# Crate-handling robot for hospital supply depots

**Who and why**
- A public purchasing agency equips hospital supply depots under a framework contract. Staff there lift closed crates from one belt to another all day.
- It wants a two-axis pick-and-place robot that moves crates in one vertical plane.
- Bids are compared on published ratings, price and ease of repair by the depots' own fitters.

**Volume and cost**
- 150 robots a year.
- Works cost: €12,000 at most, without the control cabinet.

**Performance**
- Payload 35 kg, gripper included.
- Travel 1000 mm across and 555 mm up. The full lift is needed only in the middle, but at least 200 mm at both ends.
- 15 m/s² with 35 kg over a stroke of 700 x 200 mm, 30 cycles a minute, returning with an empty 5 kg gripper.
- Crate level within 0.5 degrees, repeatability 0.5 mm.
- On loss of power the load stays where it is. Work resumes without a reference run.

**Fitting in**
- Hangs on a post 180 mm wide that comes from above and ends 60 mm below its lowest holes. Six M12 threads: two columns 120 mm apart, three rows 110 mm apart.
- Room behind the mounting face: 400 mm, plugs and cables included.
- Tool face to ISO 9409-1-63-4-M6.
- At most 70 kg without the gripper, for the depots' hoists.
- Supply 400 V three-phase, from a cabinet beside the belt.

**Surroundings**
- Indoors, 5 to 40 °C. Moving parts are wiped daily with neutral disinfectant, and nothing on them may chip or rust.

**The maker**
- A mid-sized machine builder with machining, sheet, welding, assembly and finishing shops. Regular suppliers deliver castings, mouldings, extrusions, composites, springs, electronics, gearing and drives.

The designer's answer:

## What 35 kg asks of a shoulder

At rest the payload weighs 343 N. Accelerated upward at 15 m/s² it pulls with 35 x (9.81 + 15) = 868 N, and sideways with 525 N. It must also hang still at either end of the travel, so holding torque counts as much as peak torque.

## Where the motors sit

| Choice | Option | At the brief's limits | Verdict |
|---|---|---|---|
| Layout | Two linear axes | the lifting drive rides along: about 12 kg more to accelerate, on a cable chain that flexes 30 times a minute | loses |
| | One jointed arm from the middle | 343 N x 0.5 m = 172 N m from the payload, plus a drive at the elbow | loses |
| | Two arms from fixed motors, joined at a carrier | 343 N x 0.40 m = 137 N m, with one upper arm level | chosen |
| Levelling | A third motor at the tool | weight and a live cable on the arms | loses |
| | Two parallelograms of rods | no power | chosen |
| Arms | Carbon-fibre tube, bonded ends | lightest, but works against the €12,000 | loses |
| | Welded aluminium | its welds bear less than half the repeated stress of steel's, so thicker walls eat the saving | loses |
| | Welded stainless tube | needs no paint | chosen |

## Link lengths between the post and the far corner

The gearbox collars are 145 mm across. With the shoulders 350 mm apart, 205 mm stays free between them for the 180 mm post.

The upper arms are 400 mm long, the lower arms 800 mm, and the wrists stand 160 mm apart. The wrists work 700 to 950 mm below the shoulders over the full 1000 mm. In the farthest corner one wrist lies hypot(595, 950) = 1121 mm from its shoulder, against 1200 mm with that arm straight. In the middle the wrists travel from 560 to 1115 mm down.

## Keeping the crate level

An upper rod runs from the main plate to a lever on elbow B, and a lower rod from the lever to the carrier. Rods and arms are equal in length between pivots, seen square to the plane of motion. The lever's pivots lie 179 mm from the elbow, a quarter turn apart. Even with the upper arm 95 degrees below level, the upper rod stays 179 x sin 153° = 81 mm from the arm's line, so the parallelogram never folds flat. Right- and left-hand M10 rod ends let the carrier be trimmed in place. Their balls are stainless, and so are the lever's bearings, whose rings lie open at both ends: plain bearing steel would rust there.

## Shoulder drives

- **Torque.** The linkage's own weight raises the 137 N m to about 189 N m. A 7.5 N m motor through 30:1 at 94 % gives 212 N m lasting. At its 17 N m limit it gives 479 N m, within the gearbox's 480. In braking the losses add to the gears' load, and 17 x 30 / 0.94 = 543 N m would be too much: before release the drive's braking torque must be limited to 480 x 0.94 / 30 = 15 N m.
- **Speed.** A 700 mm stroke peaks at √(15 x 0.7) = 3.2 m/s. In mid-travel, with the wrists 700 mm down, that asks about 1600 rpm of a 4800 rpm motor.
- **Brake.** 12 N m x 30 = 360 N m, 1.9 times the held load.
- **Gearbox.** It is a bought planetary unit with under 1 arcmin of backlash: 0.12 mm at the elbow. Its angular contact bearings carry the overhung arm alone. Its flange is nickel-plated, as bare steel would rust under the daily wiping.
- **Arm joint.** Eleven M8 screws at 35 N m grip with 11 x 21.9 kN x 0.12 x 31.5 mm = 910 N m. They are stainless, A4-100, as zinc-plated ones would rust; 21.9 kN is 75 % of the 36.6 mm² x 800 MPa = 29.3 kN at which they yield. The pilot centres the arm and a diamond pin only clocks it.

## Arms, elbows and wrists

The upper tube is 70 x 5 mm. Its inner seam lies 82 mm from the shoulder, on a neck cast with the hub, so that the whole ring bears. At peak torque the seam sees 479 x 318/400 = 381 N m, or 25 MPa.

With the elbow folded to 42 degrees, peak torque puts 479 / (0.4 x sin 42°) = 1.8 kN into the lower arms. Each fork shares this between two 6004 bearings.

Side A has two 50 x 2.3 mm tubes outside its fork. Side B has one, 50 x 3 mm, inside its fork, which leaves the shaft's rear end free for the lever. The tubes lie 41 mm off the pivots' line and pass the 20 mm shafts uncut. Bolted caps clamp them on, so one arm comes off without pressing a bearing.

## Pieces and processes at 150 a year

| Pieces | Material | Process, and what it asks |
|---|---|---|
| Main plate, 20 mm | aluminium 6061-T6 | plasma-cut, milled; both gearbox seats in one setting |
| Motor flange, brake housing, encoder cover | aluminium 6061-T6 | milled, painted |
| Stator housing | aluminium 6063-T6 | extruded profile, sawn and bored |
| Socket plate; rating plate | aluminium 6061-T6; 5052-H32 | laser-cut |
| Motor shaft; magnet holder | 42CrMo4; brass | turned; shaft seats ground |
| Arm hub, fork | stainless 304 | investment-cast; fork bored after welding |
| Upper and lower tubes, rods | stainless 304 | sawn, TIG-welded |
| Lever, end plates | stainless 304 | laser-cut |
| Lugs, clamp caps | stainless 304 | milled; wrist lug reamed after welding |
| Lever hub, rod inserts | stainless 304 | turned; hub seats bored after welding |
| Pivot shafts, spacers | stainless 303 | turned; shaft seats ground |
| End washers | stainless 420 | turned, hardened to 45 HRC |
| Carrier plates and floor | aluminium 7075-T6 | laser-cut, milled, anodised |
| Elbow and wrist shields | aluminium 6061-T6 | turned, anodised |
| Encoder board | FR4 | etched, soldered |

The main plate also spreads the motors' heat. The same 20 mm in steel would add about 14 kg and break the 70 kg limit.

Gearboxes, frameless motors, brakes, bearings, seals, rod ends and connectors are bought.

## Cables and restart

No cable runs on the moving links. Each motor has two M23 sockets, one for power, brake and winding sensor, the other for the encoder. The motor turns 30 times per turn of the arm, so an angle within one turn is not enough. The encoder board counts turns, and a 3.6 V cell in the cabinet keeps the count.

## Assembly and service

1. Gearboxes enter the plate from behind, then the motors. The coupling screw is tightened through a plugged hole, and only then the motor screws.
2. The upper arms go onto the flanges, then the twin lower arms and the lever.
3. The carrier is closed round its two shafts and hung in the clamps. Arm B follows, then the rods.

A motor comes off backward, but its brake goes with it, so the arm must be propped first. The robot needs a lock from main plate to upper arm for this, sized for the full held load. Where it grips the two has to be worked out.

## Verdict on the brief

- **35 kg held:** met by estimate as drawn, 189 of 212 N m; to be worked out again with thicker lower tubes, as each added kilogram takes up to 9.81 x 0.4 = 3.9 N m.
- **15 m/s², 30 cycles a minute:** missed for crates centred more than about 65 mm under the tool face, which must go slower; to be tested for the rest. Estimates are 15.8 of 17 N m peak and 6 of 7.5 N m lasting. Outside the stated stroke, at the ends of travel, 13 m/s² remains.
- **Travel:** met, 1000 mm across, 555 mm up in the middle and 250 mm at the ends.
- **Level and repeatability:** to be tested.
- **Loss of power:** met for a load at rest, 360 N m of brake against 189; stopping a moving load is to be tested.
- **Restart without a reference run:** to be tested.
- **Post and tool face:** met, with 205 mm for the 180 mm post, its screw holes at 120 x 110 mm and four M6 on the tool's 63 mm circle, but six screw heads stand 5 mm below the tool face, 97 mm in front of and behind its centre, and a large gripper plate must clear them.
- **Room behind:** met by the motors, which end at 307 mm; to be tested with plugs and cable bends, which have 111 mm behind the sockets' mouths.
- **Mass:** met as drawn, 60 kg nominal; the pieces' estimates add up to 63 kg. Whether thicker tubes, stops and lock stay within the other 7 kg is to be worked out.
- **400 V supply:** met, with motors wound for 400 V and power sockets rated 630 V.
- **40 °C:** to be tested; the encoder board may reach 118 of its 125 °C.
- **No chips or rust:** met by the materials, except at the elbow and wrist bearings. No moving link is painted; the arm screws, lever bearings and rod ends are stainless, at a higher price than plain ones, the gearbox flange is nickel-plated, and the elbow and wrist bearings sit behind shields. These bearings are plain steel and the shields leave gaps of 0.5 mm, so wiping has to be tested; if disinfectant creeps in, they must be stainless too.
- **€12,000:** not costed; the works cost at 150 a year has to be worked out before release. Welded tube instead of carbon fibre serves it.
- **Repair by the depots' fitters:** not shown. The lower arms unbolt at their caps, but changing a motor needs the missing lock, and both jobs are to be tried with fitters.

Weak spots, and what must change:
- At full acceleration, lower tube B's weld lasts only while the 35 kg are centred within about 65 mm under the tool face. Deeper loads must go slower. The tube's wall must be thicker, worked out for a full crate's centre together with side A's tubes, the lower rod and the lever, which share the crate's tilting load; the weight takes from the held and the peak torque in hand.
- The upper arm's seam has little in hand: at the drives' full torque, which 10 kg could use for 41 m/s², its stress would range over about 52 of 58 MPa as the torque reverses. The controller therefore holds lighter loads to 15 m/s² too. Over the stated stroke none then asks more than the 15.8 N m of 35 kg, so the range stays within 52 x 15.8/17 = 48 MPa; only speed beyond the 15 m/s² is lost.
- There are no hard stops. The controller keeps the lower rod 7 mm off gearbox B. Buffered stops must catch the linkage first if the control fails, and need more than 7 mm to brake in, so the whole lift must move down, where the arms still have reach. How far, and where the stops sit, has to be worked out, as one arm alone may swing higher than both together.

The model below has neither the thicker tubes nor the stops nor the lock yet. Its release waits for tube B and the parts that share its load, the stops, the lock, the drives' braking limit and the works cost.

design.py (build123d, millimetres) builds the pieces and their assembly, and ends with product, the parts list, where each made piece names the folder of its shop programs. Its other words: bodies: what moves as one, the first standing still; joins: how the copies of a body hold; joints: a tree, each at 0 in the pose drawn; loops: pins that close a linkage; couples: gears, screws, belts and cables; cables: drawn only; order: each copy with the way it comes from, and how far; show: about six seconds of the product at work; stands: false if it is held, hung or bolted down; mounted: what a wall, door or bench holds; yearly: how many are made in a year; spec: the ratings, loads, sizes and flows of such a product; drives: what moves each axis; tools: tool points with their payload; tolerances: datums, sizes and fits that matter, by piece. Part 1 of 4:

FILE: design.py
"""Two-axis planar parallel pick-and-place robot: 1000 mm across, 555 mm up, 35 kg."""

from math import acos, asin, atan2, cos, degrees, hypot, pi, radians, sin, sqrt, tan

from build123d import *


# ---------------------------------------------------------------- linkage
ARM_PLANE = 62  # middle of the arms, ahead of the main plate's face
SHOULDER_X = 175
UPPER_ARM = 400
LOWER_ARM = 800
WRIST_X = 80
DROOP = 22.5
SWING_UP, SWING_DOWN = 25, 95  # the controller's limits, from level
TRAVEL, TRAVEL_TOP, TRAVEL_BOTTOM = 1000, 700, 950  # across, and between which depths of the wrists under the shoulders
LIFT, LIFT_TOP = 555, 560  # up, in the middle; the controller goes no higher, so that the lower rod stays 7 off the collar of gearbox B
CRANK_OUT, CRANK_UP = 95, 152  # upper rod from upper arm B; the lower rod lies a quarter turn further on
LEAD_IN, EDGE = 0.5, 0.3  # chamfers: on seats, spigots and shaft ends; on other cut edges
SPIGOT_PLAY, RING_PLAY = 0.04, 0.1  # of what centres; of what is only slipped on
SEAT_PRESS, SHAFT_PRESS, SHAFT_SLIP = 0.02, 0.01, 0.01  # bearings in bores N7 and on shafts k5 or k6; what is slid on a shaft g5 and then clamped
RING_ROOM = 0.05  # behind each outer ring of elbows and lever, so that the end screws seat the inner rings without overloading the balls
LIP_PRESS = 0.8  # a seal's lip under its shaft

# ---------------------------------------------------------------- main plate
PLATE_T = 20  # aluminium, which spreads the heat of both drives
PLATE_TOP, PLATE_BOTTOM, PLATE_FOOT = 130, 172, 83  # edges from the shoulders; half of the lower edge
PLATE_SLOPE = 25  # ears and lower corners
EAR_R, PLATE_CORNER_R, PLATE_BLEND_R = 18, 80, 15
MOUNT_X, MOUNT_Y = 120, 110  # six M12 cap screws to the user's frame
MOUNT_D, MOUNT_HEAD_D, MOUNT_HEAD_DEPTH = 13.5, 20, 12.5
GAUGE_X, GAUGE_Y, GAUGE_D = 80, 152, 10  # two pin holes
PLATE_EARTH_Y = 100  # M5 in the back, above gearbox A, for the cell's earth lead
LABEL_W, LABEL_H, LABEL_T, LABEL_R = 75, 35, 0.6, 1.5  # blank rating plate

# ---------------------------------------------------------------- gearbox; z runs back from the main plate's face
FLANGE_Z, FLANGE_D, FLANGE_PCD = -14, 80, 63  # output flange: circle and pilot after ISO 9409-1-63, with M8 threads for the torque
FLANGE_PLACES, FLANGE_THREAD_DEPTH = 12, 15  # eleven screws and a dowel
PILOT_D, PILOT_L, DOWEL_D, DOWEL_HOLE_DEPTH = 40, 4, 6, 8  # both holes are H7
NOSE_Z, NOSE_D = -2, 110
COLLAR_D, COLLAR_T, COLLAR_PCD, COLLAR_SCREWS = 145, 8, 135, 8
GEARBOX_D, GEARBOX_SPLIT_Z, ADAPTER_Z = 116, 64, 81
ADAPTER_SQUARE, ADAPTER_FLANGE_T, ADAPTER_ROOM_D = 104, 20, 64
SUN_TEETH, PLANETS, BACKLASH = 18, 3, 0.003  # both stages; ground and paired teeth, under 1 arcmin at the flange
OUTPUT_GEARS, INPUT_GEARS = (1.25, 27), (1, 36)  # module and a planet's teeth: 5 : 1 after 6 : 1
OUTPUT_STAGE_Z, OUTPUT_STAGE_W, INPUT_STAGE_Z, INPUT_STAGE_W = 21, 24, 66.5, 10
PLANET_PIN_D, PLANET_BORE, GEAR_END_PLAY = 14, 18, 0.2
MAIN_BEARING_D, MAIN_BEARING_W, MAIN_BEARING_Z, MAIN_BALLS = 100, 10, (8, 48), 24  # 71816, back to back
SUN_PILOT_D, SUN_PILOT_L, SUN_SHANK_D = 10, 8, 26
INPUT_HUB_D, INPUT_BEARING_D, INPUT_BEARING_W, INPUT_BEARING_Z = 30, 55, 13, 82  # 6006
INPUT_SEAL_D, SEAL_W = 47, 7
COUPLING_D, COUPLING_Z, COUPLING_W, COUPLING_SCREW_X, COUPLING_SEAT, COUPLING_SLIT = 48, 103, 14, 16, 6, 1.5
PLUG_D, PLUG_L, PLUG_BEAD = 12, 6, 0.6
ORING_BORE, ORING_CORD, ORING_GROOVE_W, ORING_ROOM = 82, 2, 2.8, 1.55

# ---------------------------------------------------------------- servo motor; z as for the gearbox
MOTOR_Z, STATOR_HOUSING_Z, BRAKE_HOUSING_Z, BRAKE_FLOOR_Z, COVER_Z, MOTOR_END_Z = 122, 136, 255, 293, 307, 327
MOTOR_W, MOTOR_SIDE, MOTOR_CROWN, MOTOR_WAIST_R = 100, 62, 3.5, 49  # crowned sides, notched corners
MOTOR_NOTCH_R, MOTOR_EDGE_R, MOTOR_CORNER_R = 6.5, 2, 12
MOTOR_SPIGOT_D, MOTOR_SPIGOT_L, MOTOR_PCD, RECESS_PLAY = 95, 3.5, 115, 0.02  # flange FF115 after IEC 60072, spigot j6 in the gearbox's H7
REGISTER_D, REAR_REGISTER_D, REGISTER_L = 84, 89, 3
TIE_X, TIE_Y, TIE_HEAD_D, FRONT_TIE_SINK, REAR_TIE_SINK = 42, 23, 7.5, 4.5, 22.5  # screws into both ends of the stator housing
STATOR_D, STATOR_BORE, STACK_Z, STACK_L = 86, 52, 151, 100
STATOR_SHRINK = 0.1  # the housing is shrunk on: 80 K of warming take 0.08 of this, and the bare seat cools and earths the core
STATOR_SLOTS, SLOT_FROM, SLOT_TO, TOOTH_W = 12, 27.5, 38, 7.2
WINDING_D, WINDING_BORE, WINDING_L, WINDING_EDGE = 78, 60, 8, 2  # the end turns keep 3 of air to all metal, after IEC 61800-5-1
AIR_GAP, MAGNET_T, POLES, BOND = 0.6, 3, 10, 0.04
FRONT_BEARING, FRONT_BEARING_Z, FRONT_HUB_D, FRONT_HUB_Z = (20, 47, 14, 28.6), 129, 54, 148  # 6204 with C3 play, in a seat N6; the preload holds it on its shoulder
REAR_BEARING, REAR_BEARING_Z, REAR_PLAY, REAR_SHOULDER_D = (15, 35, 11, 21.4), 292.5, 0.01, 28  # 6202, sliding in a bored seat H7
WAVE_D, WAVE_BORE, WAVE_T, WAVE_HIGH = 34.6, 29, 0.4, 1.7  # preloads both bearings with 60 N; 3.8 high when free
WAVE_SHIM_BORE, WAVE_SHIM_T = 25, 0.3  # DIN 988, between wave washer and aluminium
CREEP_CORD, CREEP_GROOVE_D, CREEP_GROOVE_W = 1.5, 37.4, 2  # an O-ring keeps the sliding ring from creeping round
MOTOR_SEAL_D, MOTOR_SEAL_Z, SEAL_STOP_D, FRONT_RELIEF_D, FRONT_RELIEF = 35, 119, 32, 41, 1
STUB_D, STUB_Z, SHAFT_COLLAR_D, ROTOR_SEAT_D, BRAKE_SEAT_D = 19, 82, 26, 24, 20
BRAKE_D, BRAKE_BORE, BRAKE_L, BRAKE_COIL_L, BRAKE_DISC_T, BRAKE_DISC_D, BRAKE_PCD = 78, 42, 30, 16, 5, 63, 58
BRAKE_HUB_FLATS, BRAKE_HUB_D, BRAKE_HUB_Z, BRAKE_HUB_L, BRAKE_HUB_LEAD = 36, 40, 259, 16, 2.5  # a hexagon that the disc floats on; hub and rear bearing pass through the brake
KEY_W, KEY_L, KEYWAY_DEPTH = 6, 14, 3.5  # DIN 6885 A
BRAKE_ROOM_D, COVER_ROOM_D, CHAMBER_W, CHAMBER_TOP, CHAMBER_R = 84, 80, 48, 46, 7.5  # room for brake, encoder and plugs
BOX_WALL, BOX_LEDGE_Y, BOX_R, BOX_BOSS_W, BOX_BOSS_L = 4, 39, 3.5, 9, 5  # the terminal box under the socket plate
LEAD_HOLE_D, LEAD_HOLE_X, LEAD_HOLE_Y = 11, -14.5, 40  # the encoder's plug passes through it
EARTH_X, EARTH_Z, EARTH_TURN = 18, 298, 145  # the earth lead's terminal, on the box's ledge
WINDING_PLUG, BRAKE_PLUG = (-3.5, 45, 263, 19, 8), (-19.5, 40, 288.5, 6, 8)  # middle of the header's mouth, its width and length
HEADER_WALL, HEADER_DEPTH, PLUG_H, PLUG_KEY, PLUG_GRIP = 1, 4, 5, 1.5, 0.04
PHASE_X, PHASE_PITCH, SENSOR_X, SENSOR_PITCH = -6, 4.2, 3, 2  # the poles of the winding's plug
COVER_T, COVER_PCD, COVER_SINK, COVER_HEAD_D, COVER_CHAMFER = 3, 89, 6, 6, 1
PAD_Y, LID_T, LID_R, LID_SCREW_X, LID_SCREW_INSET = 55, 6, 3, 27.5, 4.5  # the socket plate and the face that it lies on
SOCKET_X, SOCKET_Z, SOCKET_Y, SOCKET_D, SOCKET_REACH = 16.5, 277, 84, 25, 32
SOCKET_FLANGE, SOCKET_HOLES, SOCKET_FLANGE_T = 25.7, 19.8, 3  # M23 square flange
SOCKET_NECK_D, SOCKET_NECK_L, SOCKET_WAY_D, SOCKET_INSERT, SOCKET_BEND = 21, 12, 14, 16, 13.5
HOLDER_D, HOLDER_L, HOLDER_PIN_D, HOLDER_PIN_L, HOLDER_SEAT_L, MAGNET_D, MAGNET_L, MAGNET_SUNK = 10, 2.5, 8, 4, 5, 6, 3, 2.5
SENSOR_T, SENSOR_GAP = 1.2, 1.5  # the angle sensor under the board; its gap to the magnet strays by 0.6 at most, and gives 40 to 70 mT
BOARD_R, BOARD_FLAT, BOARD_T, BOARD_PCD, STANDOFF_L = 30, 26, 1.6, 48, 8
SIGNAL_PLUG_X = -8  # on the board's flat edge

# ---------------------------------------------------------------- upper arm; x runs out from the shoulder, z = 0 is the arm's middle
UPPER_TUBE_D = 70
UPPER_WALL, WELD_PLAY = 5, 0.4
WELD_NECK_L = 40  # the tube's first length is cast with the hub, so that the seam lies where the whole ring bears
NECK_ROOT_R, NECK_RUN_OUT = 6, 1  # the blend at the neck's root, behind the arm; its flanks lean in from the foot's sides
NECK_CORE_X, NECK_CORE_D, NECK_MOUTH_D, NECK_CORE_R = 50, 44, 52, 8  # the neck's hollow: its floor, its diameter there and at the spigot's end
HUB_SPIGOT_L, FORK_SPIGOT_L = 10, 4  # inside the tube, where they back the seams
HUB_T, HUB_WALL_X, HUB_END_X, HUB_BLEND_R, HUB_NECK_R = 28, 37, 42, 12, 10
HUB_CORE_D, HUB_CORE_DEPTH = 30, 22
HUB_SPOT_D = 19
DOWEL_SEAT_DEPTH = 7.5  # drilled and reamed for the dowel's shank
RIB_TIP_X, RIB_TIP_W, RIB_W, RIB_TOP, RIB_ROOT_R = -19, 3, 10, 28, 1
FORK_BASE, FORK_TIP, FORK_THROAT = 35, 18, 30  # back from the elbow's axis: the tube's end, the cone's end, the round throat
FORK_TAPER, FORK_NECK_W, FORK_ROOT_R = 30, 26, 1.5
FORK_R, FORK_W, FORK_GAP = 28, 84, 50
ELBOW_BEARING, ELBOW_BEARING_Z = (20, 42, 12, 27), 28  # 6004, in one bore through both cheeks
SNAP_D, SNAP_T, SNAP_DEPTH, SNAP_ROOM_D = 46.3, 1.1, 3.2, 47  # the bearing's snap ring, after ISO 464, is its shoulder
SHIELD_D, SHIELD_BORE, SHIELD_T, SHIELD_STEP_D, SHIELD_STEP = 48, 25, 1.5, 35, 0.4
VENT_D = 3  # lets the welding gas out
SHAFT_D, END_WASHER_D, END_WASHER_T = 20, 24, 3
SPACER_D, SPACER_L, LUG_PLAY, SHAFT_SHORT = 24, 10, 0.1, 0.5  # spacers and collars; shaft B ends short of its rings, so that the washers clamp them

# ---------------------------------------------------------------- lower arm; x runs from the elbow to the wrist
LOWER_TUBE_D, TUBE_OFFSET, TWIN_Z = 50, 41, 65  # the tube lies outside the line of the pivots; side A has two, which swing between the carrier's plates
TWIN_WALL, SINGLE_WALL = 2.3, 3  # the lugs are welded onto these walls; arm B works alone, and the rear tube of side A takes the lower rod's offset too
ELBOW_MITRE, ELBOW_END_X, WRIST_MITRE, WRIST_END_X = 25, 13, 45, 11  # outer faces of the end plates, past each pivot
END_PLATE_T, END_PLATE_INSET = 1.5, 0.8
CLAMP_W, CLAMP_L, CLAMP_GAP = 42, 40, 1
CLAMP_SCREW_Y, CLAMP_SCREW_Z = 15.5, 13.5
CAP_EAR, CAP_TOP, CAP_HUMP_W, CAP_HUMP_CHAMFER = 10, 15, 21, 2
ELBOW_LUG_L, ELBOW_LUG_CHAMFER = 26, 10

# ---------------------------------------------------------------- carrier; y runs up from the wrists
CARRIER_T, CARRIER_GAP, CARRIER_W, CARRIER_DROP = 10, 184, 140, 50
LOBE_R, LOBE_SLOPE, HORN_R = 20, 38, 16
LEG_W, LEG_H, LEG_R = 13, 9, 4
FOOT_BOSS_D, FOOT_BOSS_L, FOOT_SEAT_DEPTH, FOOT_SLOT = 7.5, 2.5, 2.8, 0.6  # the outer feet stand in a round seat and a slot of the floor
LOW_MIDDLE_WINDOW = [(0, -32, 6), (43, 11, 6), (-43, 11, 6)]  # corners and their radii
LOW_SIDE_WINDOW = [(10, -35, 5), (58, -35, 5), (58, 13, 5)]
HIGH_MIDDLE_WINDOW = [(0, 19, 6), (62, 98, 6), (-62, 98, 6)]
HIGH_SIDE_WINDOW = [(14, 18, 5), (87, 18, 5), (77, 101, 10)]
WRIST_BEARING, BEARING_RELIEF_D, BEARING_RELIEF = (17, 30, 7, 21.2), 26, 0.5  # 6903
WRIST_SHIELD_D, WRIST_SHIELD_T, WRIST_SHIELD_BOSS_D, WRIST_SHIELD_BOSS = 32, 1.5, 21, 0.5
WRIST_COLLAR_D, CENTRE_DEPTH = 22, 2.5  # two collars set the single arm between them and the twin arms outside them; centre holes
FLOOR_T, FLOOR_WAIST, FLOOR_FLARE_Y = 8, 96, 72
FLOOR_WINDOW = [(6, 42, 5), (42, 20, 5), (57, 74, 10), (57, 92, 5), (6, 92, 5)]
TOOL_BORE, TOOL_PCD, TOOL_PIN_D = 40, 63, 6  # ISO 9409-1-63-4-M6: centring bore H7, four screws, pin hole H7

# ---------------------------------------------------------------- levelling linkage
LEVER_T, LEVER_EYE_R, LEVER_END_R = 12, 25, 13
LEVER_INNER_WINDOW = [(-6, -15, 20), (93, -8, 5), (88, 79, 5)]
LEVER_OUTER_WINDOW = [(104, -8, 5), (186, -2, 14), (100, 84, 5)]
LEVER_BEARING, LEVER_HUB_D, LEVER_COLLAR_D, LEVER_SHOULDER_D = (20, 32, 7, 23.8), 40, 44, 29  # 6804
LEVER_HUB_L = 48  # both rods pull close to a bearing
ROD_D, ROD_START, INSERT_HEAD_L = 16, 33, 10
ROD_WALL, INSERT_SPIGOT_L = 1, 8
ROD_SPACER_NOSE_D, SHORT_SPACER_D, SHORT_SPACER_L, LONG_SPACER_D, LONG_SPACER_L = 13, 16, 6, 22, 14
ROD_END_D, ROD_END_W, ROD_END_BALL_D, ROD_END_BALL_W, ROD_END_L, ROD_END_THREAD_L = 28, 10.5, 19, 14, 48, 29  # ISO 12240-4, M10
NIPPLE_D, NIPPLE_REACH, NIPPLE_ANGLE = 4, 21, 40

# ---------------------------------------------------------------- standard parts
PITCH = {3: 0.5, 4: 0.7, 5: 0.8, 6: 1, 8: 1.25, 10: 1.5}
TAP_DRILL = {3: 2.5, 4: 3.3, 5: 4.2, 6: 5, 8: 6.8, 10: 8.5}
CLEARANCE = {3: 3.4, 4: 4.5, 5: 5.5, 6: 6.6, 8: 9, 10: 10.5}
CAP_HEAD = {3: (5.5, 2.5), 4: (7, 3), 5: (8.5, 4), 6: (10, 5), 8: (13, 6)}  # head, key
HEX_HEAD = {8: (13, 5.3), 10: (16, 6.4)}  # across flats, height
NUT_T = 8.4  # M10
TERMINAL_T, TERMINAL_L, TERMINAL_BARREL_Z, LOCK_WASHER_T = 0.8, 11.8, 2.1, 0.5  # M4
BORE_CLIP = (49.5, 1.75, 1.85, 4.4, 6.4, 2.5, 7.3)  # DIN 472 47: groove, thickness, slot, back, lugs, plier holes, gap
SHAFT_CLIP = (19, 1.2, 1.3, 2.6, 4, 2, 3.6, 4)  # DIN 471 20: the same, and the lugs' width
STANDOFF_FLATS, STANDOFF_THREAD_L = 5.5, 6  # M3
DOWEL_HEAD_L, DOWEL_CONE_L, DOWEL_CONE, DOWEL_LAND, DOWEL_FLATS, DOWEL_SHANK_D, DOWEL_SHANK_L = 7, 4, 15, 1, 60, 4, 6  # DIN 6321 C, 6 x 7
THREAD_DEPTH = {"collar": 14, "clamp": 10, "shaft": 20, "tie": 12, "cover": 8, "earth": 8}

# ---------------------------------------------------------------- sizes that follow
ELBOW_X, ELBOW_Y = SHOULDER_X + UPPER_ARM * cos(radians(DROOP)), -UPPER_ARM * sin(radians(DROOP))
LOWER_SLOPE = degrees(acos((ELBOW_X - WRIST_X) / LOWER_ARM))
WRIST_Y = ELBOW_Y - LOWER_ARM * sin(radians(LOWER_SLOPE))
HEIGHT = -WRIST_Y + CARRIER_DROP + FLOOR_T + 5  # of the shoulders, above the heads of the floor's screws
LEVER_ARM, LEVER_ANGLE = hypot(CRANK_OUT, CRANK_UP), degrees(atan2(CRANK_UP, CRANK_OUT))
HUB_BACK = -ARM_PLANE - FLANGE_Z
HUB_FACE = HUB_BACK + HUB_T
SEAM_X = HUB_END_X + WELD_NECK_L
TUBE_SPIGOT_D = UPPER_TUBE_D - 2 * UPPER_WALL - WELD_PLAY
INSERT_SPIGOT_D = ROD_D - 2 * ROD_WALL - WELD_PLAY
ELBOW_STACK = ELBOW_BEARING_Z + ELBOW_BEARING[2]  # outer faces of the fork's bearings
SNAP_SEAT_Z, LEVER_SEAT_DEPTH = ELBOW_STACK - SNAP_DEPTH - RING_ROOM, LEVER_BEARING[2] + RING_ROOM
LEVER_HUB_Z = -ELBOW_STACK - SPACER_L - LEVER_HUB_L
LEVER_SHAFT_ENDS = LEVER_HUB_Z + SHAFT_SHORT, ELBOW_STACK - SHAFT_SHORT
LEVER_SPACER_L = LEVER_HUB_L - 2 * LEVER_BEARING[2]
JOURNAL_D, SLIP_D, LUG_ROOM = SHAFT_D + SHAFT_PRESS, SHAFT_D - SHAFT_SLIP, CLAMP_L / 2 + LUG_PLAY
LEVER_Z = -ARM_PLANE - LEVER_T  # the lever's front lies in the plane of the main plate's
TWIN_SHAFT_L = 2 * TWIN_Z + CLAMP_L
TWIN_STOP_Z = TWIN_Z - CLAMP_L / 2  # inner faces of side A's clamps
TWIN_SPACER_L = TWIN_STOP_Z - ELBOW_STACK
WRIST_SHOULDER_Z = CARRIER_GAP / 2 - WRIST_SHIELD_T - WRIST_SHIELD_BOSS
UPPER_ROD_Z = -ARM_PLANE + SHORT_SPACER_L + ROD_END_BALL_W / 2
LOWER_ROD_Z = LEVER_Z - LONG_SPACER_L - ROD_END_BALL_W / 2
HORN_BALL_Z = -CARRIER_GAP / 2 - CARRIER_T - SHORT_SPACER_L - ROD_END_BALL_W / 2
LOWER_ROD_L, LOWER_ROD_SKEW = hypot(LOWER_ARM, LOWER_ROD_Z - HORN_BALL_Z), degrees(atan2(LOWER_ROD_Z - HORN_BALL_Z, LOWER_ARM))  # its ball joints take up the lean
BOARD_Z = COVER_Z + STANDOFF_L
SHAFT_END_Z = BOARD_Z - SENSOR_T - SENSOR_GAP - (HOLDER_L - MAGNET_SUNK + MAGNET_L)
WINDING_END_Z = STACK_Z + STACK_L + WINDING_L
WAVE_Z = REAR_BEARING_Z + REAR_BEARING[2]
REAR_SHOULDER_Z = WAVE_Z + WAVE_HIGH + WAVE_SHIM_T
CREEP_Z = REAR_BEARING_Z + REAR_BEARING[2] / 2
FLANGE_ANGLES = [360 / FLANGE_PLACES * k for k in range(1, FLANGE_PLACES)]


def polar(radius, angle):
    return radius * cos(radians(angle)), radius * sin(radians(angle))


def corners(x, y):
    return [(x, y), (-x, y), (-x, -y), (x, -y)]


def ring_count(gears):
    return SUN_TEETH + 2 * gears[1]


def stage_ratio(gears):
    return 1 + ring_count(gears) / SUN_TEETH


def orbit(gears):
    return gears[0] * (SUN_TEETH + gears[1]) / 2


FLANGE_SCREWS = [polar(FLANGE_PCD / 2, a) for a in FLANGE_ANGLES]
COLLAR_HOLES = [polar(COLLAR_PCD / 2, 360 / COLLAR_SCREWS * (k + 0.5)) for k in range(COLLAR_SCREWS)]
MOTOR_HOLES = corners(*polar(MOTOR_PCD / 2, 45))
TIE_HOLES = corners(TIE_X, TIE_Y)
COVER_HOLES = corners(*polar(COVER_PCD / 2, 45))
BRAKE_HOLES = [polar(BRAKE_PCD / 2, a) for a in (90, 210, 330)]
BOARD_HOLES = [polar(BOARD_PCD / 2, a) for a in (0, 180, 270)]
SOCKET_WAYS = [(side * SOCKET_X, 0) for side in (1, -1)]  # power, signal; on the socket plate, whose y runs toward the gearbox
SOCKET_SCREWS = [(middle + x, y) for middle, _ in SOCKET_WAYS for x, y in corners(SOCKET_HOLES / 2, SOCKET_HOLES / 2)]
LID_SCREWS = [(side * LID_SCREW_X, SOCKET_Z - BRAKE_HOUSING_Z - LID_SCREW_INSET) for side in (1, -1)] + [(0, SOCKET_Z - COVER_Z + LID_SCREW_INSET)]  # the last between the sockets' barrels
LID = Pos(0, PAD_Y, SOCKET_Z) * Rot(-90, 0, 0)
MOUNT_HOLES = [(side * MOUNT_X / 2, row * MOUNT_Y) for side in (-1, 1) for row in (-1, 0, 1)]
EAR_HOLES = [(side * (SHOULDER_X + CRANK_OUT), CRANK_UP) for side in (-1, 1)]
GAUGE_HOLES = [(side * GAUGE_X, -GAUGE_Y) for side in (-1, 1)]
HORN_HOLES = [(side * (CRANK_UP - WRIST_X), CRANK_OUT) for side in (-1, 1)]
LEG_X = [k * (CARRIER_W - LEG_W) / 2 for k in (-1, 0, 1)]
FLOOR_HOLES = [(x, side * (CARRIER_GAP + CARRIER_T) / 2) for side in (-1, 1) for x in LEG_X]
FOOT_SEATS = [(x, y) for x, y in FLOOR_HOLES if x]
TOOL_HOLES = corners(*polar(TOOL_PCD / 2, 45))
CLAMP_HOLES = corners(CLAMP_SCREW_Y, CLAMP_SCREW_Z)
UP, DOWN = (Align.CENTER, Align.CENTER, Align.MIN), (Align.CENTER, Align.CENTER, Align.MAX)


# ================================================================ sketches and cutters that pieces share
def rounded(points, plane=Plane.XY):
    """A polygon through (x, y, radius) corners."""
    with BuildSketch(plane) as sketch:
        Polygon(*[p[:2] for p in points], align=None)
        for x, y, radius in points:
            if radius:
                fillet(sketch.vertices().sort_by_distance((x, y, 0))[0], radius)
    return sketch.sketch


def mirrored(points):
    return [(-x, y, radius) for x, y, radius in reversed(points)]


def turned(*points):
    """The half section of a round piece about z, through (diameter, z) or (diameter, z, chamfer)."""
    with BuildSketch(Plane.XZ) as sketch:
        Polygon(*[(p[0] / 2, p[1]) for p in points], align=None)
        for d, z, size in (p for p in points if len(p) == 3):
            chamfer(sketch.vertices().sort_by_distance((d / 2, z, 0))[0], size)
    return sketch.sketch


def sleeve(bore, outside, low, high, edge=0.0):
    """The half section of a plain ring."""
    return turned(*[(d, z, edge) if edge else (d, z) for d, z in ((bore, low), (outside, low), (outside, high), (bore, high))])


def drill_depth(size, depth):
    return depth + 2.5 * PITCH[size]


def tapped_hole(size, depth):
    """A blind thread down from z = 0, with the rest of its drilled hole."""
    core, end = TAP_DRILL[size], drill_depth(size, depth)
    with BuildPart() as hole:
        revolve(turned((0, 0), (0, -end - 0.3 * core), (core, -end), (core, -depth), (size, -depth), (size, 0)), Axis.Z)
    return hole.part


def gear_outline(module, teeth, root, tip, thickness):
    """Involute teeth of 20 degrees, the first on +x; root and tip in modules from the pitch circle."""
    pitch = module * teeth / 2
    base, low, high = pitch * cos(radians(20)), pitch - root * module, pitch + tip * module
    involute = lambda angle: tan(angle) - angle
    half = lambda r: degrees(thickness / pitch / 2 + involute(radians(20)) - involute(acos(min(base / r, 1))))
    flank = [max(low, base), pitch, high]
    with BuildSketch() as sketch:
        with BuildLine():
            edges = []
            for k in range(teeth):
                middle, following = 360 * k / teeth, 360 * (k + 1) / teeth
                edges += [Edge.make_three_point_arc(*[polar(r, middle + side * half(r)) for r in flank]) for side in (-1, 1)]
                edges.append(Edge.make_line(polar(high, middle - half(high)), polar(high, middle + half(high))))
                gap = [polar(flank[0], middle + half(low)), polar(low, middle + half(low)), polar(low, following - half(low)), polar(flank[0], following - half(low))]
                edges += [Edge.make_line(a, b) for a, b in zip(gap, gap[1:]) if a != b]
            add(edges)
        make_face()
    return sketch.sketch


def outer_teeth(gears, teeth, z):
    return Pos(0, 0, z) * gear_outline(gears[0], teeth, 1.25, 1, pi * gears[0] / 2 - BACKLASH)


def ring_teeth(gears, z):
    return Pos(0, 0, z) * gear_outline(gears[0], ring_count(gears), 0.9, 1.25, pi * gears[0] / 2 + BACKLASH)


# ================================================================ main plate
def plate_outline():
    side, slope = SHOULDER_X + CRANK_OUT + EAR_R, tan(radians(PLATE_SLOPE))
    peak = CRANK_UP + EAR_R / cos(radians(PLATE_SLOPE)) + EAR_R * slope
    half = [(PLATE_FOOT, -PLATE_BOTTOM, PLATE_BLEND_R), (side, (side - PLATE_FOOT) * slope - PLATE_BOTTOM, PLATE_CORNER_R), (side, peak, EAR_R), (side - (peak - PLATE_TOP) / slope, PLATE_TOP, PLATE_BLEND_R)]
    return rounded(half + mirrored(half))


def make_main_plate():
    """The back lies on z = 0."""
    with BuildPart() as plate:
        extrude(plate_outline(), PLATE_T, dir=(0, 0, 1))
        with Locations((-SHOULDER_X, 0), (SHOULDER_X, 0)):
            Hole(NOSE_D / 2)
            with Locations(*[Location(hole, (180, 0, 0)) for hole in COLLAR_HOLES]):
                add(tapped_hole(5, THREAD_DEPTH["collar"]), mode=Mode.SUBTRACT)
        with Locations(Location((-SHOULDER_X, PLATE_EARTH_Y), (180, 0, 0))):
            add(tapped_hole(5, THREAD_DEPTH["collar"]), mode=Mode.SUBTRACT)
        with Locations(*[(x, y, PLATE_T) for x, y in MOUNT_HOLES]):
            CounterBoreHole(MOUNT_D / 2, MOUNT_HEAD_D / 2, MOUNT_HEAD_DEPTH)
        with Locations(*EAR_HOLES):
            Hole(10 / 2)  # M10; the levelling rod may hang on either ear
        with Locations(*GAUGE_HOLES):
            Hole(GAUGE_D / 2)
        chamfer(plate.edges().group_by(Axis.Z)[0] + plate.edges().group_by(Axis.Z)[-1], EDGE)
        with Locations((-SHOULDER_X, 0), (SHOULDER_X, 0)):
            Cone(NOSE_D / 2 + LEAD_IN, NOSE_D / 2, LEAD_IN, align=UP, mode=Mode.SUBTRACT)
    return plate.part


def make_rating_plate():
    with BuildPart() as label:
        with BuildSketch():
            RectangleRounded(LABEL_W, LABEL_H, LABEL_R)
        extrude(amount=LABEL_T)
    return label.part


# ================================================================ gearbox: one bought unit, two planetary stages; its own screws and pins are left out
def make_gearbox_housing():
    front, rear = MAIN_BEARING_Z[0] + MAIN_BEARING_W, MAIN_BEARING_Z[1]
    with BuildPart() as housing:
        revolve(turned((MAIN_BEARING_D, NOSE_Z), (NOSE_D - SPIGOT_PLAY, NOSE_Z, LEAD_IN), (NOSE_D - SPIGOT_PLAY, PLATE_T), (COLLAR_D, PLATE_T, LEAD_IN), (COLLAR_D, PLATE_T + COLLAR_T, LEAD_IN),
                       (GEARBOX_D, PLATE_T + COLLAR_T), (GEARBOX_D, GEARBOX_SPLIT_Z, LEAD_IN), (MAIN_BEARING_D, GEARBOX_SPLIT_Z), (MAIN_BEARING_D, rear), (MAIN_BEARING_D - 5, rear),
                       (MAIN_BEARING_D - 5, OUTPUT_STAGE_Z + OUTPUT_STAGE_W), (FLANGE_D, OUTPUT_STAGE_Z + OUTPUT_STAGE_W), (FLANGE_D, OUTPUT_STAGE_Z), (MAIN_BEARING_D - 5, OUTPUT_STAGE_Z),
                       (MAIN_BEARING_D - 5, front), (MAIN_BEARING_D, front)), Axis.Z)
        extrude(ring_teeth(OUTPUT_GEARS, OUTPUT_STAGE_Z), OUTPUT_STAGE_W, dir=(0, 0, 1), mode=Mode.SUBTRACT)
        with Locations(*COLLAR_HOLES):
            Hole(CLEARANCE[5] / 2)
    return housing.part


def make_gearbox_input_ring():
    with BuildPart() as ring:
        revolve(turned((MAIN_BEARING_D - 5, GEARBOX_SPLIT_Z - 2), (MAIN_BEARING_D, GEARBOX_SPLIT_Z - 2), (MAIN_BEARING_D, GEARBOX_SPLIT_Z), (GEARBOX_D, GEARBOX_SPLIT_Z, LEAD_IN), (GEARBOX_D, ADAPTER_Z, LEAD_IN),
                       (MAIN_BEARING_D - 5, ADAPTER_Z), (MAIN_BEARING_D - 5, INPUT_STAGE_Z + INPUT_STAGE_W), (FLANGE_D, INPUT_STAGE_Z + INPUT_STAGE_W), (FLANGE_D, INPUT_STAGE_Z), (MAIN_BEARING_D - 5, INPUT_STAGE_Z)), Axis.Z)
        extrude(ring_teeth(INPUT_GEARS, INPUT_STAGE_Z), INPUT_STAGE_W, dir=(0, 0, 1), mode=Mode.SUBTRACT)
    return ring.part


def make_gearbox_adapter():
    seal_z, spigot_z, flange_z = INPUT_BEARING_Z + INPUT_BEARING_W, MOTOR_Z - MOTOR_SPIGOT_L, MOTOR_Z - ADAPTER_FLANGE_T
    groove, recess = ORING_BORE + ORING_CORD, MOTOR_SPIGOT_D + RECESS_PLAY
    with BuildPart() as adapter:
        revolve(turned((0, ADAPTER_Z), (GEARBOX_D, ADAPTER_Z, LEAD_IN), (GEARBOX_D, ADAPTER_Z + 8), (MOTOR_W - 4, ADAPTER_Z + 18), (MOTOR_W - 4, flange_z), (0, flange_z)), Axis.Z)
        with BuildSketch(Plane.XY.offset(flange_z)):
            RectangleRounded(ADAPTER_SQUARE, ADAPTER_SQUARE, MOTOR_CORNER_R)
        extrude(amount=ADAPTER_FLANGE_T)
        revolve(turned((0, ADAPTER_Z), (INPUT_BEARING_D, ADAPTER_Z), (INPUT_BEARING_D, seal_z), (INPUT_SEAL_D, seal_z), (INPUT_SEAL_D, seal_z + SEAL_W), (ADAPTER_ROOM_D, seal_z + SEAL_W), (ADAPTER_ROOM_D, spigot_z - 0.3),
                       (groove - ORING_GROOVE_W, spigot_z - 0.3), (groove - ORING_GROOVE_W, spigot_z - ORING_ROOM), (groove + ORING_GROOVE_W, spigot_z - ORING_ROOM), (groove + ORING_GROOVE_W, spigot_z - 0.3),
                       (recess, spigot_z - 0.3), (recess, MOTOR_Z - LEAD_IN), (recess + 2 * LEAD_IN, MOTOR_Z), (0, MOTOR_Z)), Axis.Z, mode=Mode.SUBTRACT)
        with Locations(*[(x, y, MOTOR_Z) for x, y in MOTOR_HOLES]):
            Cylinder(8 / 2, ADAPTER_FLANGE_T, align=DOWN, mode=Mode.SUBTRACT)  # M8
        with Locations(Location((COUPLING_SCREW_X, 0, COUPLING_Z + COUPLING_W / 2), (-90, 0, 0))):
            Cylinder(PLUG_D / 2, ADAPTER_SQUARE, align=UP, mode=Mode.SUBTRACT)  # the key's way to the coupling screw
    return adapter.part


def planet_cage(gears, z, width, diameter):
    """Pins and posts between a carrier's two cheeks."""
    with BuildPart() as cage:
        with BuildSketch(Plane.XY.offset(z - GEAR_END_PLAY)):
            Circle(diameter / 2)
            Circle(SUN_SHANK_D / 2 + 3, mode=Mode.SUBTRACT)
            with PolarLocations(orbit(gears), PLANETS):
                Circle(gears[0] * (gears[1] + 2) / 2 + 1.5, mode=Mode.SUBTRACT)
                Circle(PLANET_PIN_D / 2)
        extrude(amount=width + 2 * GEAR_END_PLAY)
    return cage.part


def make_output_carrier():
    """The output flange; its dowel hole lies on +x."""
    front, rear, seat = OUTPUT_STAGE_Z - GEAR_END_PLAY, OUTPUT_STAGE_Z + OUTPUT_STAGE_W + GEAR_END_PLAY, MAIN_BEARING_Z[1] + MAIN_BEARING_W
    pilot_z = OUTPUT_STAGE_Z - SUN_PILOT_L - 1
    with BuildPart() as carrier:
        revolve(turned((0, FLANGE_Z + PILOT_L + 2), (PILOT_D, FLANGE_Z + PILOT_L + 2), (PILOT_D, FLANGE_Z, LEAD_IN), (FLANGE_D, FLANGE_Z, LEAD_IN), (FLANGE_D, MAIN_BEARING_Z[0] - 1.5), (FLANGE_D + 5, MAIN_BEARING_Z[0] - 1.5),
                       (FLANGE_D + 5, MAIN_BEARING_Z[0]), (FLANGE_D, MAIN_BEARING_Z[0]), (FLANGE_D, front), (SUN_PILOT_D + 0.06, front), (SUN_PILOT_D + 0.06, pilot_z), (0, pilot_z)), Axis.Z)
        add(planet_cage(OUTPUT_GEARS, OUTPUT_STAGE_Z, OUTPUT_STAGE_W, FLANGE_D))
        revolve(sleeve(SUN_SHANK_D + 0.06, FLANGE_D, rear, seat + 4), Axis.Z)
        with Locations(*[(x, y, FLANGE_Z) for x, y in FLANGE_SCREWS]):
            Cylinder(8 / 2, FLANGE_THREAD_DEPTH, align=UP, mode=Mode.SUBTRACT)  # M8
        with Locations((FLANGE_PCD / 2, 0, FLANGE_Z)):
            Cylinder(DOWEL_D / 2, DOWEL_HOLE_DEPTH, align=UP, mode=Mode.SUBTRACT)
    return carrier.part


def make_preload_nut():
    seat = MAIN_BEARING_Z[1] + MAIN_BEARING_W
    with BuildPart() as nut:
        revolve(turned((FLANGE_D, seat), (FLANGE_D + 6, seat), (FLANGE_D + 10, seat + 1), (FLANGE_D + 10, seat + 4), (FLANGE_D, seat + 4)), Axis.Z)
    return nut.part


def make_middle_carrier():
    """Carrier of the input stage, in one with the sun of the output stage."""
    front, rear = INPUT_STAGE_Z - GEAR_END_PLAY, INPUT_STAGE_Z + INPUT_STAGE_W + GEAR_END_PLAY
    sun_end, cheek_z = OUTPUT_STAGE_Z + OUTPUT_STAGE_W + 1, MAIN_BEARING_Z[1] + MAIN_BEARING_W + 4 + GEAR_END_PLAY
    with BuildPart() as carrier:
        revolve(sleeve(0, SUN_PILOT_D, OUTPUT_STAGE_Z - SUN_PILOT_L, OUTPUT_STAGE_Z), Axis.Z)
        extrude(outer_teeth(OUTPUT_GEARS, SUN_TEETH, OUTPUT_STAGE_Z), sun_end - OUTPUT_STAGE_Z, dir=(0, 0, 1))
        revolve(turned((0, sun_end), (SUN_SHANK_D, sun_end), (SUN_SHANK_D, cheek_z), (FLANGE_D - 4, cheek_z), (FLANGE_D - 4, front), (0, front)), Axis.Z)
        add(planet_cage(INPUT_GEARS, INPUT_STAGE_Z, INPUT_STAGE_W, FLANGE_D - 4))
        revolve(sleeve(INPUT_HUB_D + 2, FLANGE_D - 4, rear, ADAPTER_Z - GEAR_END_PLAY), Axis.Z)
    return carrier.part


def make_input_sun():
    """The first sun, with the slit hub that clamps the motor's shaft."""
    hub_z, end = INPUT_STAGE_Z + INPUT_STAGE_W + 0.5, COUPLING_Z + COUPLING_W
    with BuildPart() as sun:
        extrude(outer_teeth(INPUT_GEARS, SUN_TEETH, INPUT_STAGE_Z), hub_z - INPUT_STAGE_Z, dir=(0, 0, 1))
        revolve(turned((0, hub_z), (INPUT_HUB_D, hub_z), (INPUT_HUB_D, COUPLING_Z), (COUPLING_D, COUPLING_Z), (COUPLING_D, end, LEAD_IN), (STUB_D, end, LEAD_IN), (STUB_D, STUB_Z - 0.5), (0, STUB_Z - 0.5)), Axis.Z)
        with Locations((COUPLING_D / 4, 0, COUPLING_Z - 1)):
            Box(COUPLING_D / 2, COUPLING_SLIT, COUPLING_W + 1, align=UP, mode=Mode.SUBTRACT)
        with Locations(Location((COUPLING_SCREW_X, 0, COUPLING_Z + COUPLING_W / 2), (-90, 0, 0))):
            revolve_room = turned((0, -COUPLING_D), (6, -COUPLING_D), (6, 0), (CLEARANCE[6], 0), (CLEARANCE[6], COUPLING_SEAT), (CAP_HEAD[6][0] + 1, COUPLING_SEAT), (CAP_HEAD[6][0] + 1, COUPLING_D), (0, COUPLING_D))
            add(Solid.revolve(revolve_room.face(), 360, Axis.Z), mode=Mode.SUBTRACT)  # M6 across the slit
    return sun.part


def make_planet(gears, width):
    with BuildPart() as planet:
        extrude(outer_teeth(gears, gears[1], 0), width, dir=(0, 0, 1))
        Hole(PLANET_BORE / 2)
    return planet.part


def make_needle_cage(width):
    with BuildPart() as cage:
        revolve(sleeve(PLANET_PIN_D + 0.04, PLANET_BORE, 0, width), Axis.Z)
    return cage.part


def make_main_bearing_ring(outer):
    middle = (FLANGE_D + MAIN_BEARING_D) / 2
    with BuildPart() as ring:
        revolve(sleeve(*((middle + 3, MAIN_BEARING_D) if outer else (FLANGE_D, middle - 3)), 0, MAIN_BEARING_W, 0.3), Axis.Z)
        with Locations((0, 0, MAIN_BEARING_W / 2)):
            Torus(middle / 2, MAIN_BEARING_W / 4 + 0.03, mode=Mode.SUBTRACT)
    return ring.part


def make_main_bearing_balls():
    middle = (FLANGE_D + MAIN_BEARING_D) / 2
    with BuildPart() as balls:
        revolve(sleeve(middle - 1.8, middle + 1.8, MAIN_BEARING_W / 2 - 1.5, MAIN_BEARING_W / 2 + 1.5), Axis.Z)  # cage
        with Locations((0, 0, MAIN_BEARING_W / 2)):
            with PolarLocations(middle / 2, MAIN_BALLS):
                Sphere(MAIN_BEARING_W / 4)
    return balls.part


def make_lip_seal(shaft, outside, width):
    """DIN 3760 A; the air side lies on z = 0."""
    deep = outside - shaft
    with BuildPart() as seal:
        revolve(turned((shaft + 0.1 * deep, 0), (outside, 0), (outside, width), (outside - 0.25 * deep, width), (outside - 0.25 * deep, 0.3 * width), (shaft + 0.35 * deep, 0.3 * width),
                       (shaft + 0.35 * deep, 0.9 * width), (shaft + 0.15 * deep, 0.9 * width), (shaft - LIP_PRESS, 0.7 * width), (shaft + 0.1 * deep, 0.3 * width)), Axis.Z)
    return seal.part


def make_access_plug():
    with BuildPart() as plug:
        revolve(turned((0, 1.5), (0, 0), (PLUG_D - 3, 0), (PLUG_D - 3, -PLUG_L), (PLUG_D - 1, -PLUG_L), (PLUG_D + PLUG_BEAD, -PLUG_L / 2), (PLUG_D, -PLUG_L / 2), (PLUG_D, 0), (PLUG_D + 3, 0), (PLUG_D + 3, 1.5, LEAD_IN)), Axis.Z)
    return plug.part


def make_o_ring(bore, cord):
    with BuildPart() as ring:
        Torus((bore + cord) / 2, cord / 2)
    return ring.part


# ================================================================ servo motor
def motor_outline(z, pad=False):
    """Four crowned sides between corners that are notched for the flange screws; pad: the flat top for the sockets."""
    half, edge = MOTOR_SIDE / 2, MOTOR_W / 2 - MOTOR_CROWN
    crown = (half**2 + MOTOR_CROWN**2) / (2 * MOTOR_CROWN)
    with BuildSketch(Plane.XY.offset(z)) as sketch:
        with PolarLocations(0, 4):
            with BuildSketch(mode=Mode.PRIVATE) as side:
                with Locations((0, MOTOR_W / 2 - crown)):
                    Circle(crown)
                Rectangle(MOTOR_SIDE, MOTOR_W, align=(Align.CENTER, Align.MIN), mode=Mode.INTERSECT)
            add(side.sketch)
        if pad:
            Rectangle(MOTOR_SIDE, PAD_Y, align=(Align.CENTER, Align.MIN))
        Circle(MOTOR_WAIST_R)
        fillet([v for v in sketch.vertices() if abs(hypot(v.X, v.Y) - MOTOR_WAIST_R) < 0.01 and min(abs(v.X), abs(v.Y)) > half - 0.01], MOTOR_NOTCH_R)
        fillet([v for v in sketch.vertices() if abs(min(abs(v.X), abs(v.Y)) - half) < 0.01 and abs(max(abs(v.X), abs(v.Y)) - (PAD_Y if pad and v.Y > edge - 0.01 else edge)) < 0.01], MOTOR_EDGE_R)
    return sketch.sketch


def motor_room(z, diameter):
    """The round room for brake or encoder, with the chamber for plugs and leads above it."""
    with BuildSketch(Plane.XY.offset(z)) as sketch:
        Circle(diameter / 2)
        with Locations((0, CHAMBER_TOP / 2)):
            RectangleRounded(CHAMBER_W, CHAMBER_TOP, CHAMBER_R)
    return sketch.sketch


def terminal_box():
    """The window in the brake housing's pad; a boss at its back takes the socket plate's third screw."""
    front, back = SOCKET_Z - BRAKE_HOUSING_Z - BOX_WALL, SOCKET_Z - COVER_Z + BOX_WALL
    half = [(BOX_BOSS_W / 2, back + BOX_BOSS_L, 1), (BOX_BOSS_W / 2, back, BOX_R), (CHAMBER_W / 2, back, BOX_R), (CHAMBER_W / 2, front, BOX_R)]
    return LID * rounded(half + mirrored(half))

def make_motor_flange():
    seat, clip_z, nose = FRONT_BEARING[1] - SEAT_PRESS, FRONT_BEARING_Z + FRONT_BEARING[2], MOTOR_Z - MOTOR_SPIGOT_L
    with BuildPart() as flange:
        with BuildSketch(Plane.XY.offset(MOTOR_Z)):
            RectangleRounded(MOTOR_W, MOTOR_W, MOTOR_CORNER_R)
        extrude(amount=STATOR_HOUSING_Z - MOTOR_Z)
        chamfer(flange.edges().filter_by(Plane.XY), EDGE)
        revolve(turned((0, nose), (MOTOR_SPIGOT_D, nose, LEAD_IN), (MOTOR_SPIGOT_D, MOTOR_Z), (REGISTER_D - SPIGOT_PLAY, MOTOR_Z), (REGISTER_D - SPIGOT_PLAY, STATOR_HOUSING_Z + REGISTER_L, LEAD_IN),
                       (FRONT_HUB_D, STATOR_HOUSING_Z + REGISTER_L), (FRONT_HUB_D, FRONT_HUB_Z, LEAD_IN), (0, FRONT_HUB_Z)), Axis.Z)
        revolve(turned((0, nose), (MOTOR_SEAL_D + 2 * LEAD_IN, nose), (MOTOR_SEAL_D, nose + LEAD_IN), (MOTOR_SEAL_D, MOTOR_SEAL_Z + SEAL_W), (SEAL_STOP_D, MOTOR_SEAL_Z + SEAL_W), (SEAL_STOP_D, FRONT_BEARING_Z - FRONT_RELIEF),
                       (FRONT_RELIEF_D, FRONT_BEARING_Z - FRONT_RELIEF), (FRONT_RELIEF_D, FRONT_BEARING_Z), (seat, FRONT_BEARING_Z), (seat, clip_z), (BORE_CLIP[0], clip_z), (BORE_CLIP[0], clip_z + BORE_CLIP[2]), (seat, clip_z + BORE_CLIP[2]),
                       (seat, FRONT_HUB_Z - LEAD_IN), (seat + 2 * LEAD_IN, FRONT_HUB_Z), (0, FRONT_HUB_Z)), Axis.Z, mode=Mode.SUBTRACT)
        with Locations(*[(x, y, STATOR_HOUSING_Z) for x, y in MOTOR_HOLES]):
            Hole(CLEARANCE[8] / 2)
        with Locations(*[Location((x, y, nose), (180, 0, 0)) for x, y in TIE_HOLES]):
            CounterBoreHole(CLEARANCE[4] / 2, TIE_HEAD_D / 2, MOTOR_SPIGOT_L + FRONT_TIE_SINK)
    return flange.part


def make_stator_housing():
    seat, floor = STATOR_D - STATOR_SHRINK, BRAKE_HOUSING_Z - REGISTER_L - EDGE
    with BuildPart() as housing:
        extrude(motor_outline(STATOR_HOUSING_Z), BRAKE_HOUSING_Z - STATOR_HOUSING_Z, dir=(0, 0, 1))
        revolve(turned((0, STATOR_HOUSING_Z), (REGISTER_D, STATOR_HOUSING_Z), (REGISTER_D, STACK_Z), (seat, STACK_Z), (seat, floor, LEAD_IN), (REAR_REGISTER_D, floor),
                       (REAR_REGISTER_D, BRAKE_HOUSING_Z - EDGE), (REAR_REGISTER_D + 2 * EDGE, BRAKE_HOUSING_Z), (0, BRAKE_HOUSING_Z)), Axis.Z, mode=Mode.SUBTRACT)
        with Locations(*[(x, y, BRAKE_HOUSING_Z) for x, y in TIE_HOLES], *[Location((x, y, STATOR_HOUSING_Z), (180, 0, 0)) for x, y in TIE_HOLES]):
            add(tapped_hole(4, THREAD_DEPTH["tie"]), mode=Mode.SUBTRACT)
    return housing.part


def make_brake_housing():
    nose, register, seat = BRAKE_HOUSING_Z - REGISTER_L, REAR_REGISTER_D - SPIGOT_PLAY, REAR_BEARING[1] + REAR_PLAY
    with BuildPart() as housing:
        extrude(motor_outline(BRAKE_HOUSING_Z, pad=True), COVER_Z - BRAKE_HOUSING_Z, dir=(0, 0, 1))
        revolve(turned((0, nose), (register, nose, LEAD_IN), (register, BRAKE_HOUSING_Z), (0, BRAKE_HOUSING_Z)), Axis.Z)
        extrude(motor_room(nose, BRAKE_ROOM_D), BRAKE_FLOOR_Z - nose, dir=(0, 0, 1), mode=Mode.SUBTRACT)
        extrude(terminal_box(), PAD_Y - BOX_LEDGE_Y, dir=(0, -1, 0), mode=Mode.SUBTRACT)
        revolve(turned((0, BRAKE_FLOOR_Z), (seat + 4 * LEAD_IN, BRAKE_FLOOR_Z), (seat, BRAKE_FLOOR_Z + 2 * LEAD_IN), (seat, REAR_SHOULDER_Z), (REAR_SHOULDER_D, REAR_SHOULDER_Z),
                       (REAR_SHOULDER_D, COVER_Z), (0, COVER_Z)), Axis.Z, mode=Mode.SUBTRACT)
        with Locations((0, 0, CREEP_Z)):
            Cylinder(CREEP_GROOVE_D / 2, CREEP_GROOVE_W, mode=Mode.SUBTRACT)
        with Locations((0, 0, COVER_Z)):
            with Locations(*TIE_HOLES):
                CounterBoreHole(CLEARANCE[4] / 2, TIE_HEAD_D / 2, REAR_TIE_SINK, COVER_Z - BRAKE_HOUSING_Z)
            with Locations(*BRAKE_HOLES):
                Hole(CLEARANCE[4] / 2, COVER_Z - BRAKE_FLOOR_Z)
            with Locations((LEAD_HOLE_X, LEAD_HOLE_Y)):
                Hole(LEAD_HOLE_D / 2, COVER_Z - BRAKE_FLOOR_Z)
            with Locations(*COVER_HOLES, *BOARD_HOLES):
                add(tapped_hole(3, THREAD_DEPTH["cover"]), mode=Mode.SUBTRACT)
        with Locations(*[LID * Pos(x, y) for x, y in LID_SCREWS]):
            add(tapped_hole(3, THREAD_DEPTH["cover"]), mode=Mode.SUBTRACT)
        with Locations(Location((EARTH_X, BOX_LEDGE_Y, EARTH_Z), (-90, 0, 0))):
            add(tapped_hole(4, THREAD_DEPTH["earth"]), mode=Mode.SUBTRACT)
    return housing.part


def lid_outline():
    with BuildSketch() as sketch:
        with Locations((0, SOCKET_Z - (BRAKE_HOUSING_Z + COVER_Z) / 2)):
            RectangleRounded(MOTOR_SIDE, COVER_Z - BRAKE_HOUSING_Z, LID_R)
        with Locations(*SOCKET_WAYS):
            Circle(SOCKET_WAY_D / 2, mode=Mode.SUBTRACT)
    return sketch.sketch


def make_socket_plate():
    """The lid of the terminal box; it goes on before the encoder and the cover, with both sockets and their leads."""
    with BuildPart() as plate:
        extrude(lid_outline(), LID_T, dir=(0, 0, 1))
        with Locations(*SOCKET_SCREWS):
            Hole(3 / 2)  # M3
        with Locations(*LID_SCREWS):
            Hole(CLEARANCE[3] / 2)
    return plate.part


def make_encoder_cover():
    with BuildPart() as cover:
        extrude(motor_outline(COVER_Z), MOTOR_END_Z - COVER_Z, dir=(0, 0, 1))
        chamfer(cover.edges().group_by(Axis.Z)[-1], COVER_CHAMFER)
        extrude(motor_room(COVER_Z, COVER_ROOM_D), MOTOR_END_Z - COVER_Z - COVER_T, dir=(0, 0, 1), mode=Mode.SUBTRACT)
        with Locations(*[(x, y, MOTOR_END_Z) for x, y in COVER_HOLES]):
            CounterBoreHole(CLEARANCE[3] / 2, COVER_HEAD_D / 2, COVER_SINK)
    return cover.part


def make_motor_shaft():
    front, rear, brake, (groove, _, slot, *_) = FRONT_BEARING[0] + SHAFT_PRESS, REAR_BEARING[0] + SHAFT_PRESS, BRAKE_SEAT_D - SHAFT_SLIP, SHAFT_CLIP
    collar_z = FRONT_BEARING_Z + FRONT_BEARING[2]
    with BuildPart() as shaft:
        revolve(turned((0, STUB_Z), (STUB_D, STUB_Z, LEAD_IN), (STUB_D, MOTOR_SEAL_Z - 2), (front, MOTOR_SEAL_Z), (front, collar_z), (SHAFT_COLLAR_D, collar_z), (SHAFT_COLLAR_D, STACK_Z),
                       (ROTOR_SEAT_D - BOND, STACK_Z), (ROTOR_SEAT_D - BOND, BRAKE_HUB_Z, LEAD_IN), (brake, BRAKE_HUB_Z), (brake, REAR_BEARING_Z, EDGE), (rear, REAR_BEARING_Z), (rear, SHAFT_END_Z, LEAD_IN),
                       (HOLDER_PIN_D, SHAFT_END_Z), (HOLDER_PIN_D, SHAFT_END_Z - HOLDER_SEAT_L), (0, SHAFT_END_Z - HOLDER_SEAT_L)), Axis.Z)
        for z in (FRONT_BEARING_Z - slot, BRAKE_HUB_Z + BRAKE_HUB_L):
            revolve(sleeve(groove, SHAFT_COLLAR_D, z, z + slot), Axis.Z, mode=Mode.SUBTRACT)
        with BuildSketch(Plane.XZ.offset(KEYWAY_DEPTH - BRAKE_SEAT_D / 2)):
            with Locations((0, BRAKE_HUB_Z + BRAKE_HUB_L / 2)):
                SlotOverall(KEY_L, KEY_W - SEAT_PRESS, rotation=90)
        extrude(amount=-KEYWAY_DEPTH, mode=Mode.SUBTRACT)
    return shaft.part


def make_magnet_holder():
    """Brass, so that the steel shaft does not short the magnet's field."""
    with BuildPart() as holder:
        revolve(turned((0, -HOLDER_PIN_L), (HOLDER_PIN_D - BOND, -HOLDER_PIN_L, EDGE), (HOLDER_PIN_D - BOND, 0), (HOLDER_D, 0), (HOLDER_D, HOLDER_L, EDGE), (MAGNET_D + RING_PLAY, HOLDER_L),
                       (MAGNET_D + RING_PLAY, HOLDER_L - MAGNET_SUNK), (0, HOLDER_L - MAGNET_SUNK)), Axis.Z)
    return holder.part


def make_encoder_board():
    with BuildPart() as board:
        with BuildSketch():
            Circle(BOARD_R)
            with Locations((0, BOARD_FLAT)):
                Rectangle(2 * BOARD_R, BOARD_R, align=(Align.CENTER, Align.MIN), mode=Mode.SUBTRACT)
            with Locations(*BOARD_HOLES):
                Circle(3.2 / 2, mode=Mode.SUBTRACT)
        extrude(amount=BOARD_T)
    return board.part


def make_stator_stack():
    with BuildPart() as stack:
        with BuildSketch(Plane.XY.offset(STACK_Z)):
            Circle(STATOR_D / 2)
            Circle(STATOR_BORE / 2, mode=Mode.SUBTRACT)
            add(stator_slots(), mode=Mode.SUBTRACT)
            with PolarLocations(SLOT_FROM, STATOR_SLOTS):
                Rectangle(WINDING_BORE - STATOR_BORE, 2, mode=Mode.SUBTRACT)  # the slots' mouths
        extrude(amount=STACK_L)
    return stack.part


def stator_slots():
    angle = radians(180 / STATOR_SLOTS)
    inner, outer = (r * tan(angle) - TOOTH_W / 2 / cos(angle) for r in (SLOT_FROM, SLOT_TO))
    with BuildSketch() as slots:
        with PolarLocations(0, STATOR_SLOTS):
            Polygon((SLOT_FROM, -inner), (SLOT_TO, -outer), (SLOT_TO, outer), (SLOT_FROM, inner), align=None)
    return slots.sketch


def make_stator_winding():
    with BuildPart() as winding:
        extrude(Pos(0, 0, STACK_Z) * stator_slots(), STACK_L, dir=(0, 0, 1))
        for start, end in ((STACK_Z, STACK_Z - WINDING_L), (STACK_Z + STACK_L, WINDING_END_Z)):
            revolve(turned((WINDING_BORE, start), (WINDING_D, start), (WINDING_D, end, WINDING_EDGE), (WINDING_BORE, end, WINDING_EDGE)), Axis.Z)
    return winding.part


def make_rotor():
    outer = STATOR_BORE / 2 - AIR_GAP
    with BuildPart() as rotor:
        with BuildSketch(Plane.XY.offset(STACK_Z)):
            Circle(outer)
            Circle(ROTOR_SEAT_D / 2, mode=Mode.SUBTRACT)
            with PolarLocations(outer, POLES):
                Rectangle(2 * MAGNET_T, 2, mode=Mode.SUBTRACT)  # between the magnets
        extrude(amount=STACK_L)
    return rotor.part


def make_brake_body():
    """Coil body and counter plate, joined by three posts."""
    front, coil = BRAKE_FLOOR_Z - BRAKE_L, BRAKE_FLOOR_Z - BRAKE_COIL_L
    with BuildPart() as body:
        revolve(sleeve(BRAKE_BORE, BRAKE_D, coil, BRAKE_FLOOR_Z, LEAD_IN), Axis.Z)
        revolve(sleeve(BRAKE_BORE, BRAKE_D, front, front + 4, LEAD_IN), Axis.Z)
        with Locations((0, 0, front)):
            with PolarLocations(BRAKE_D / 2 - 4, 3, 30):
                Cylinder(2.5, BRAKE_L - 1, align=UP)
        with Locations(*[(x, y, BRAKE_FLOOR_Z) for x, y in BRAKE_HOLES]):
            Cylinder(4 / 2, 10, align=DOWN, mode=Mode.SUBTRACT)  # M4
    return body.part
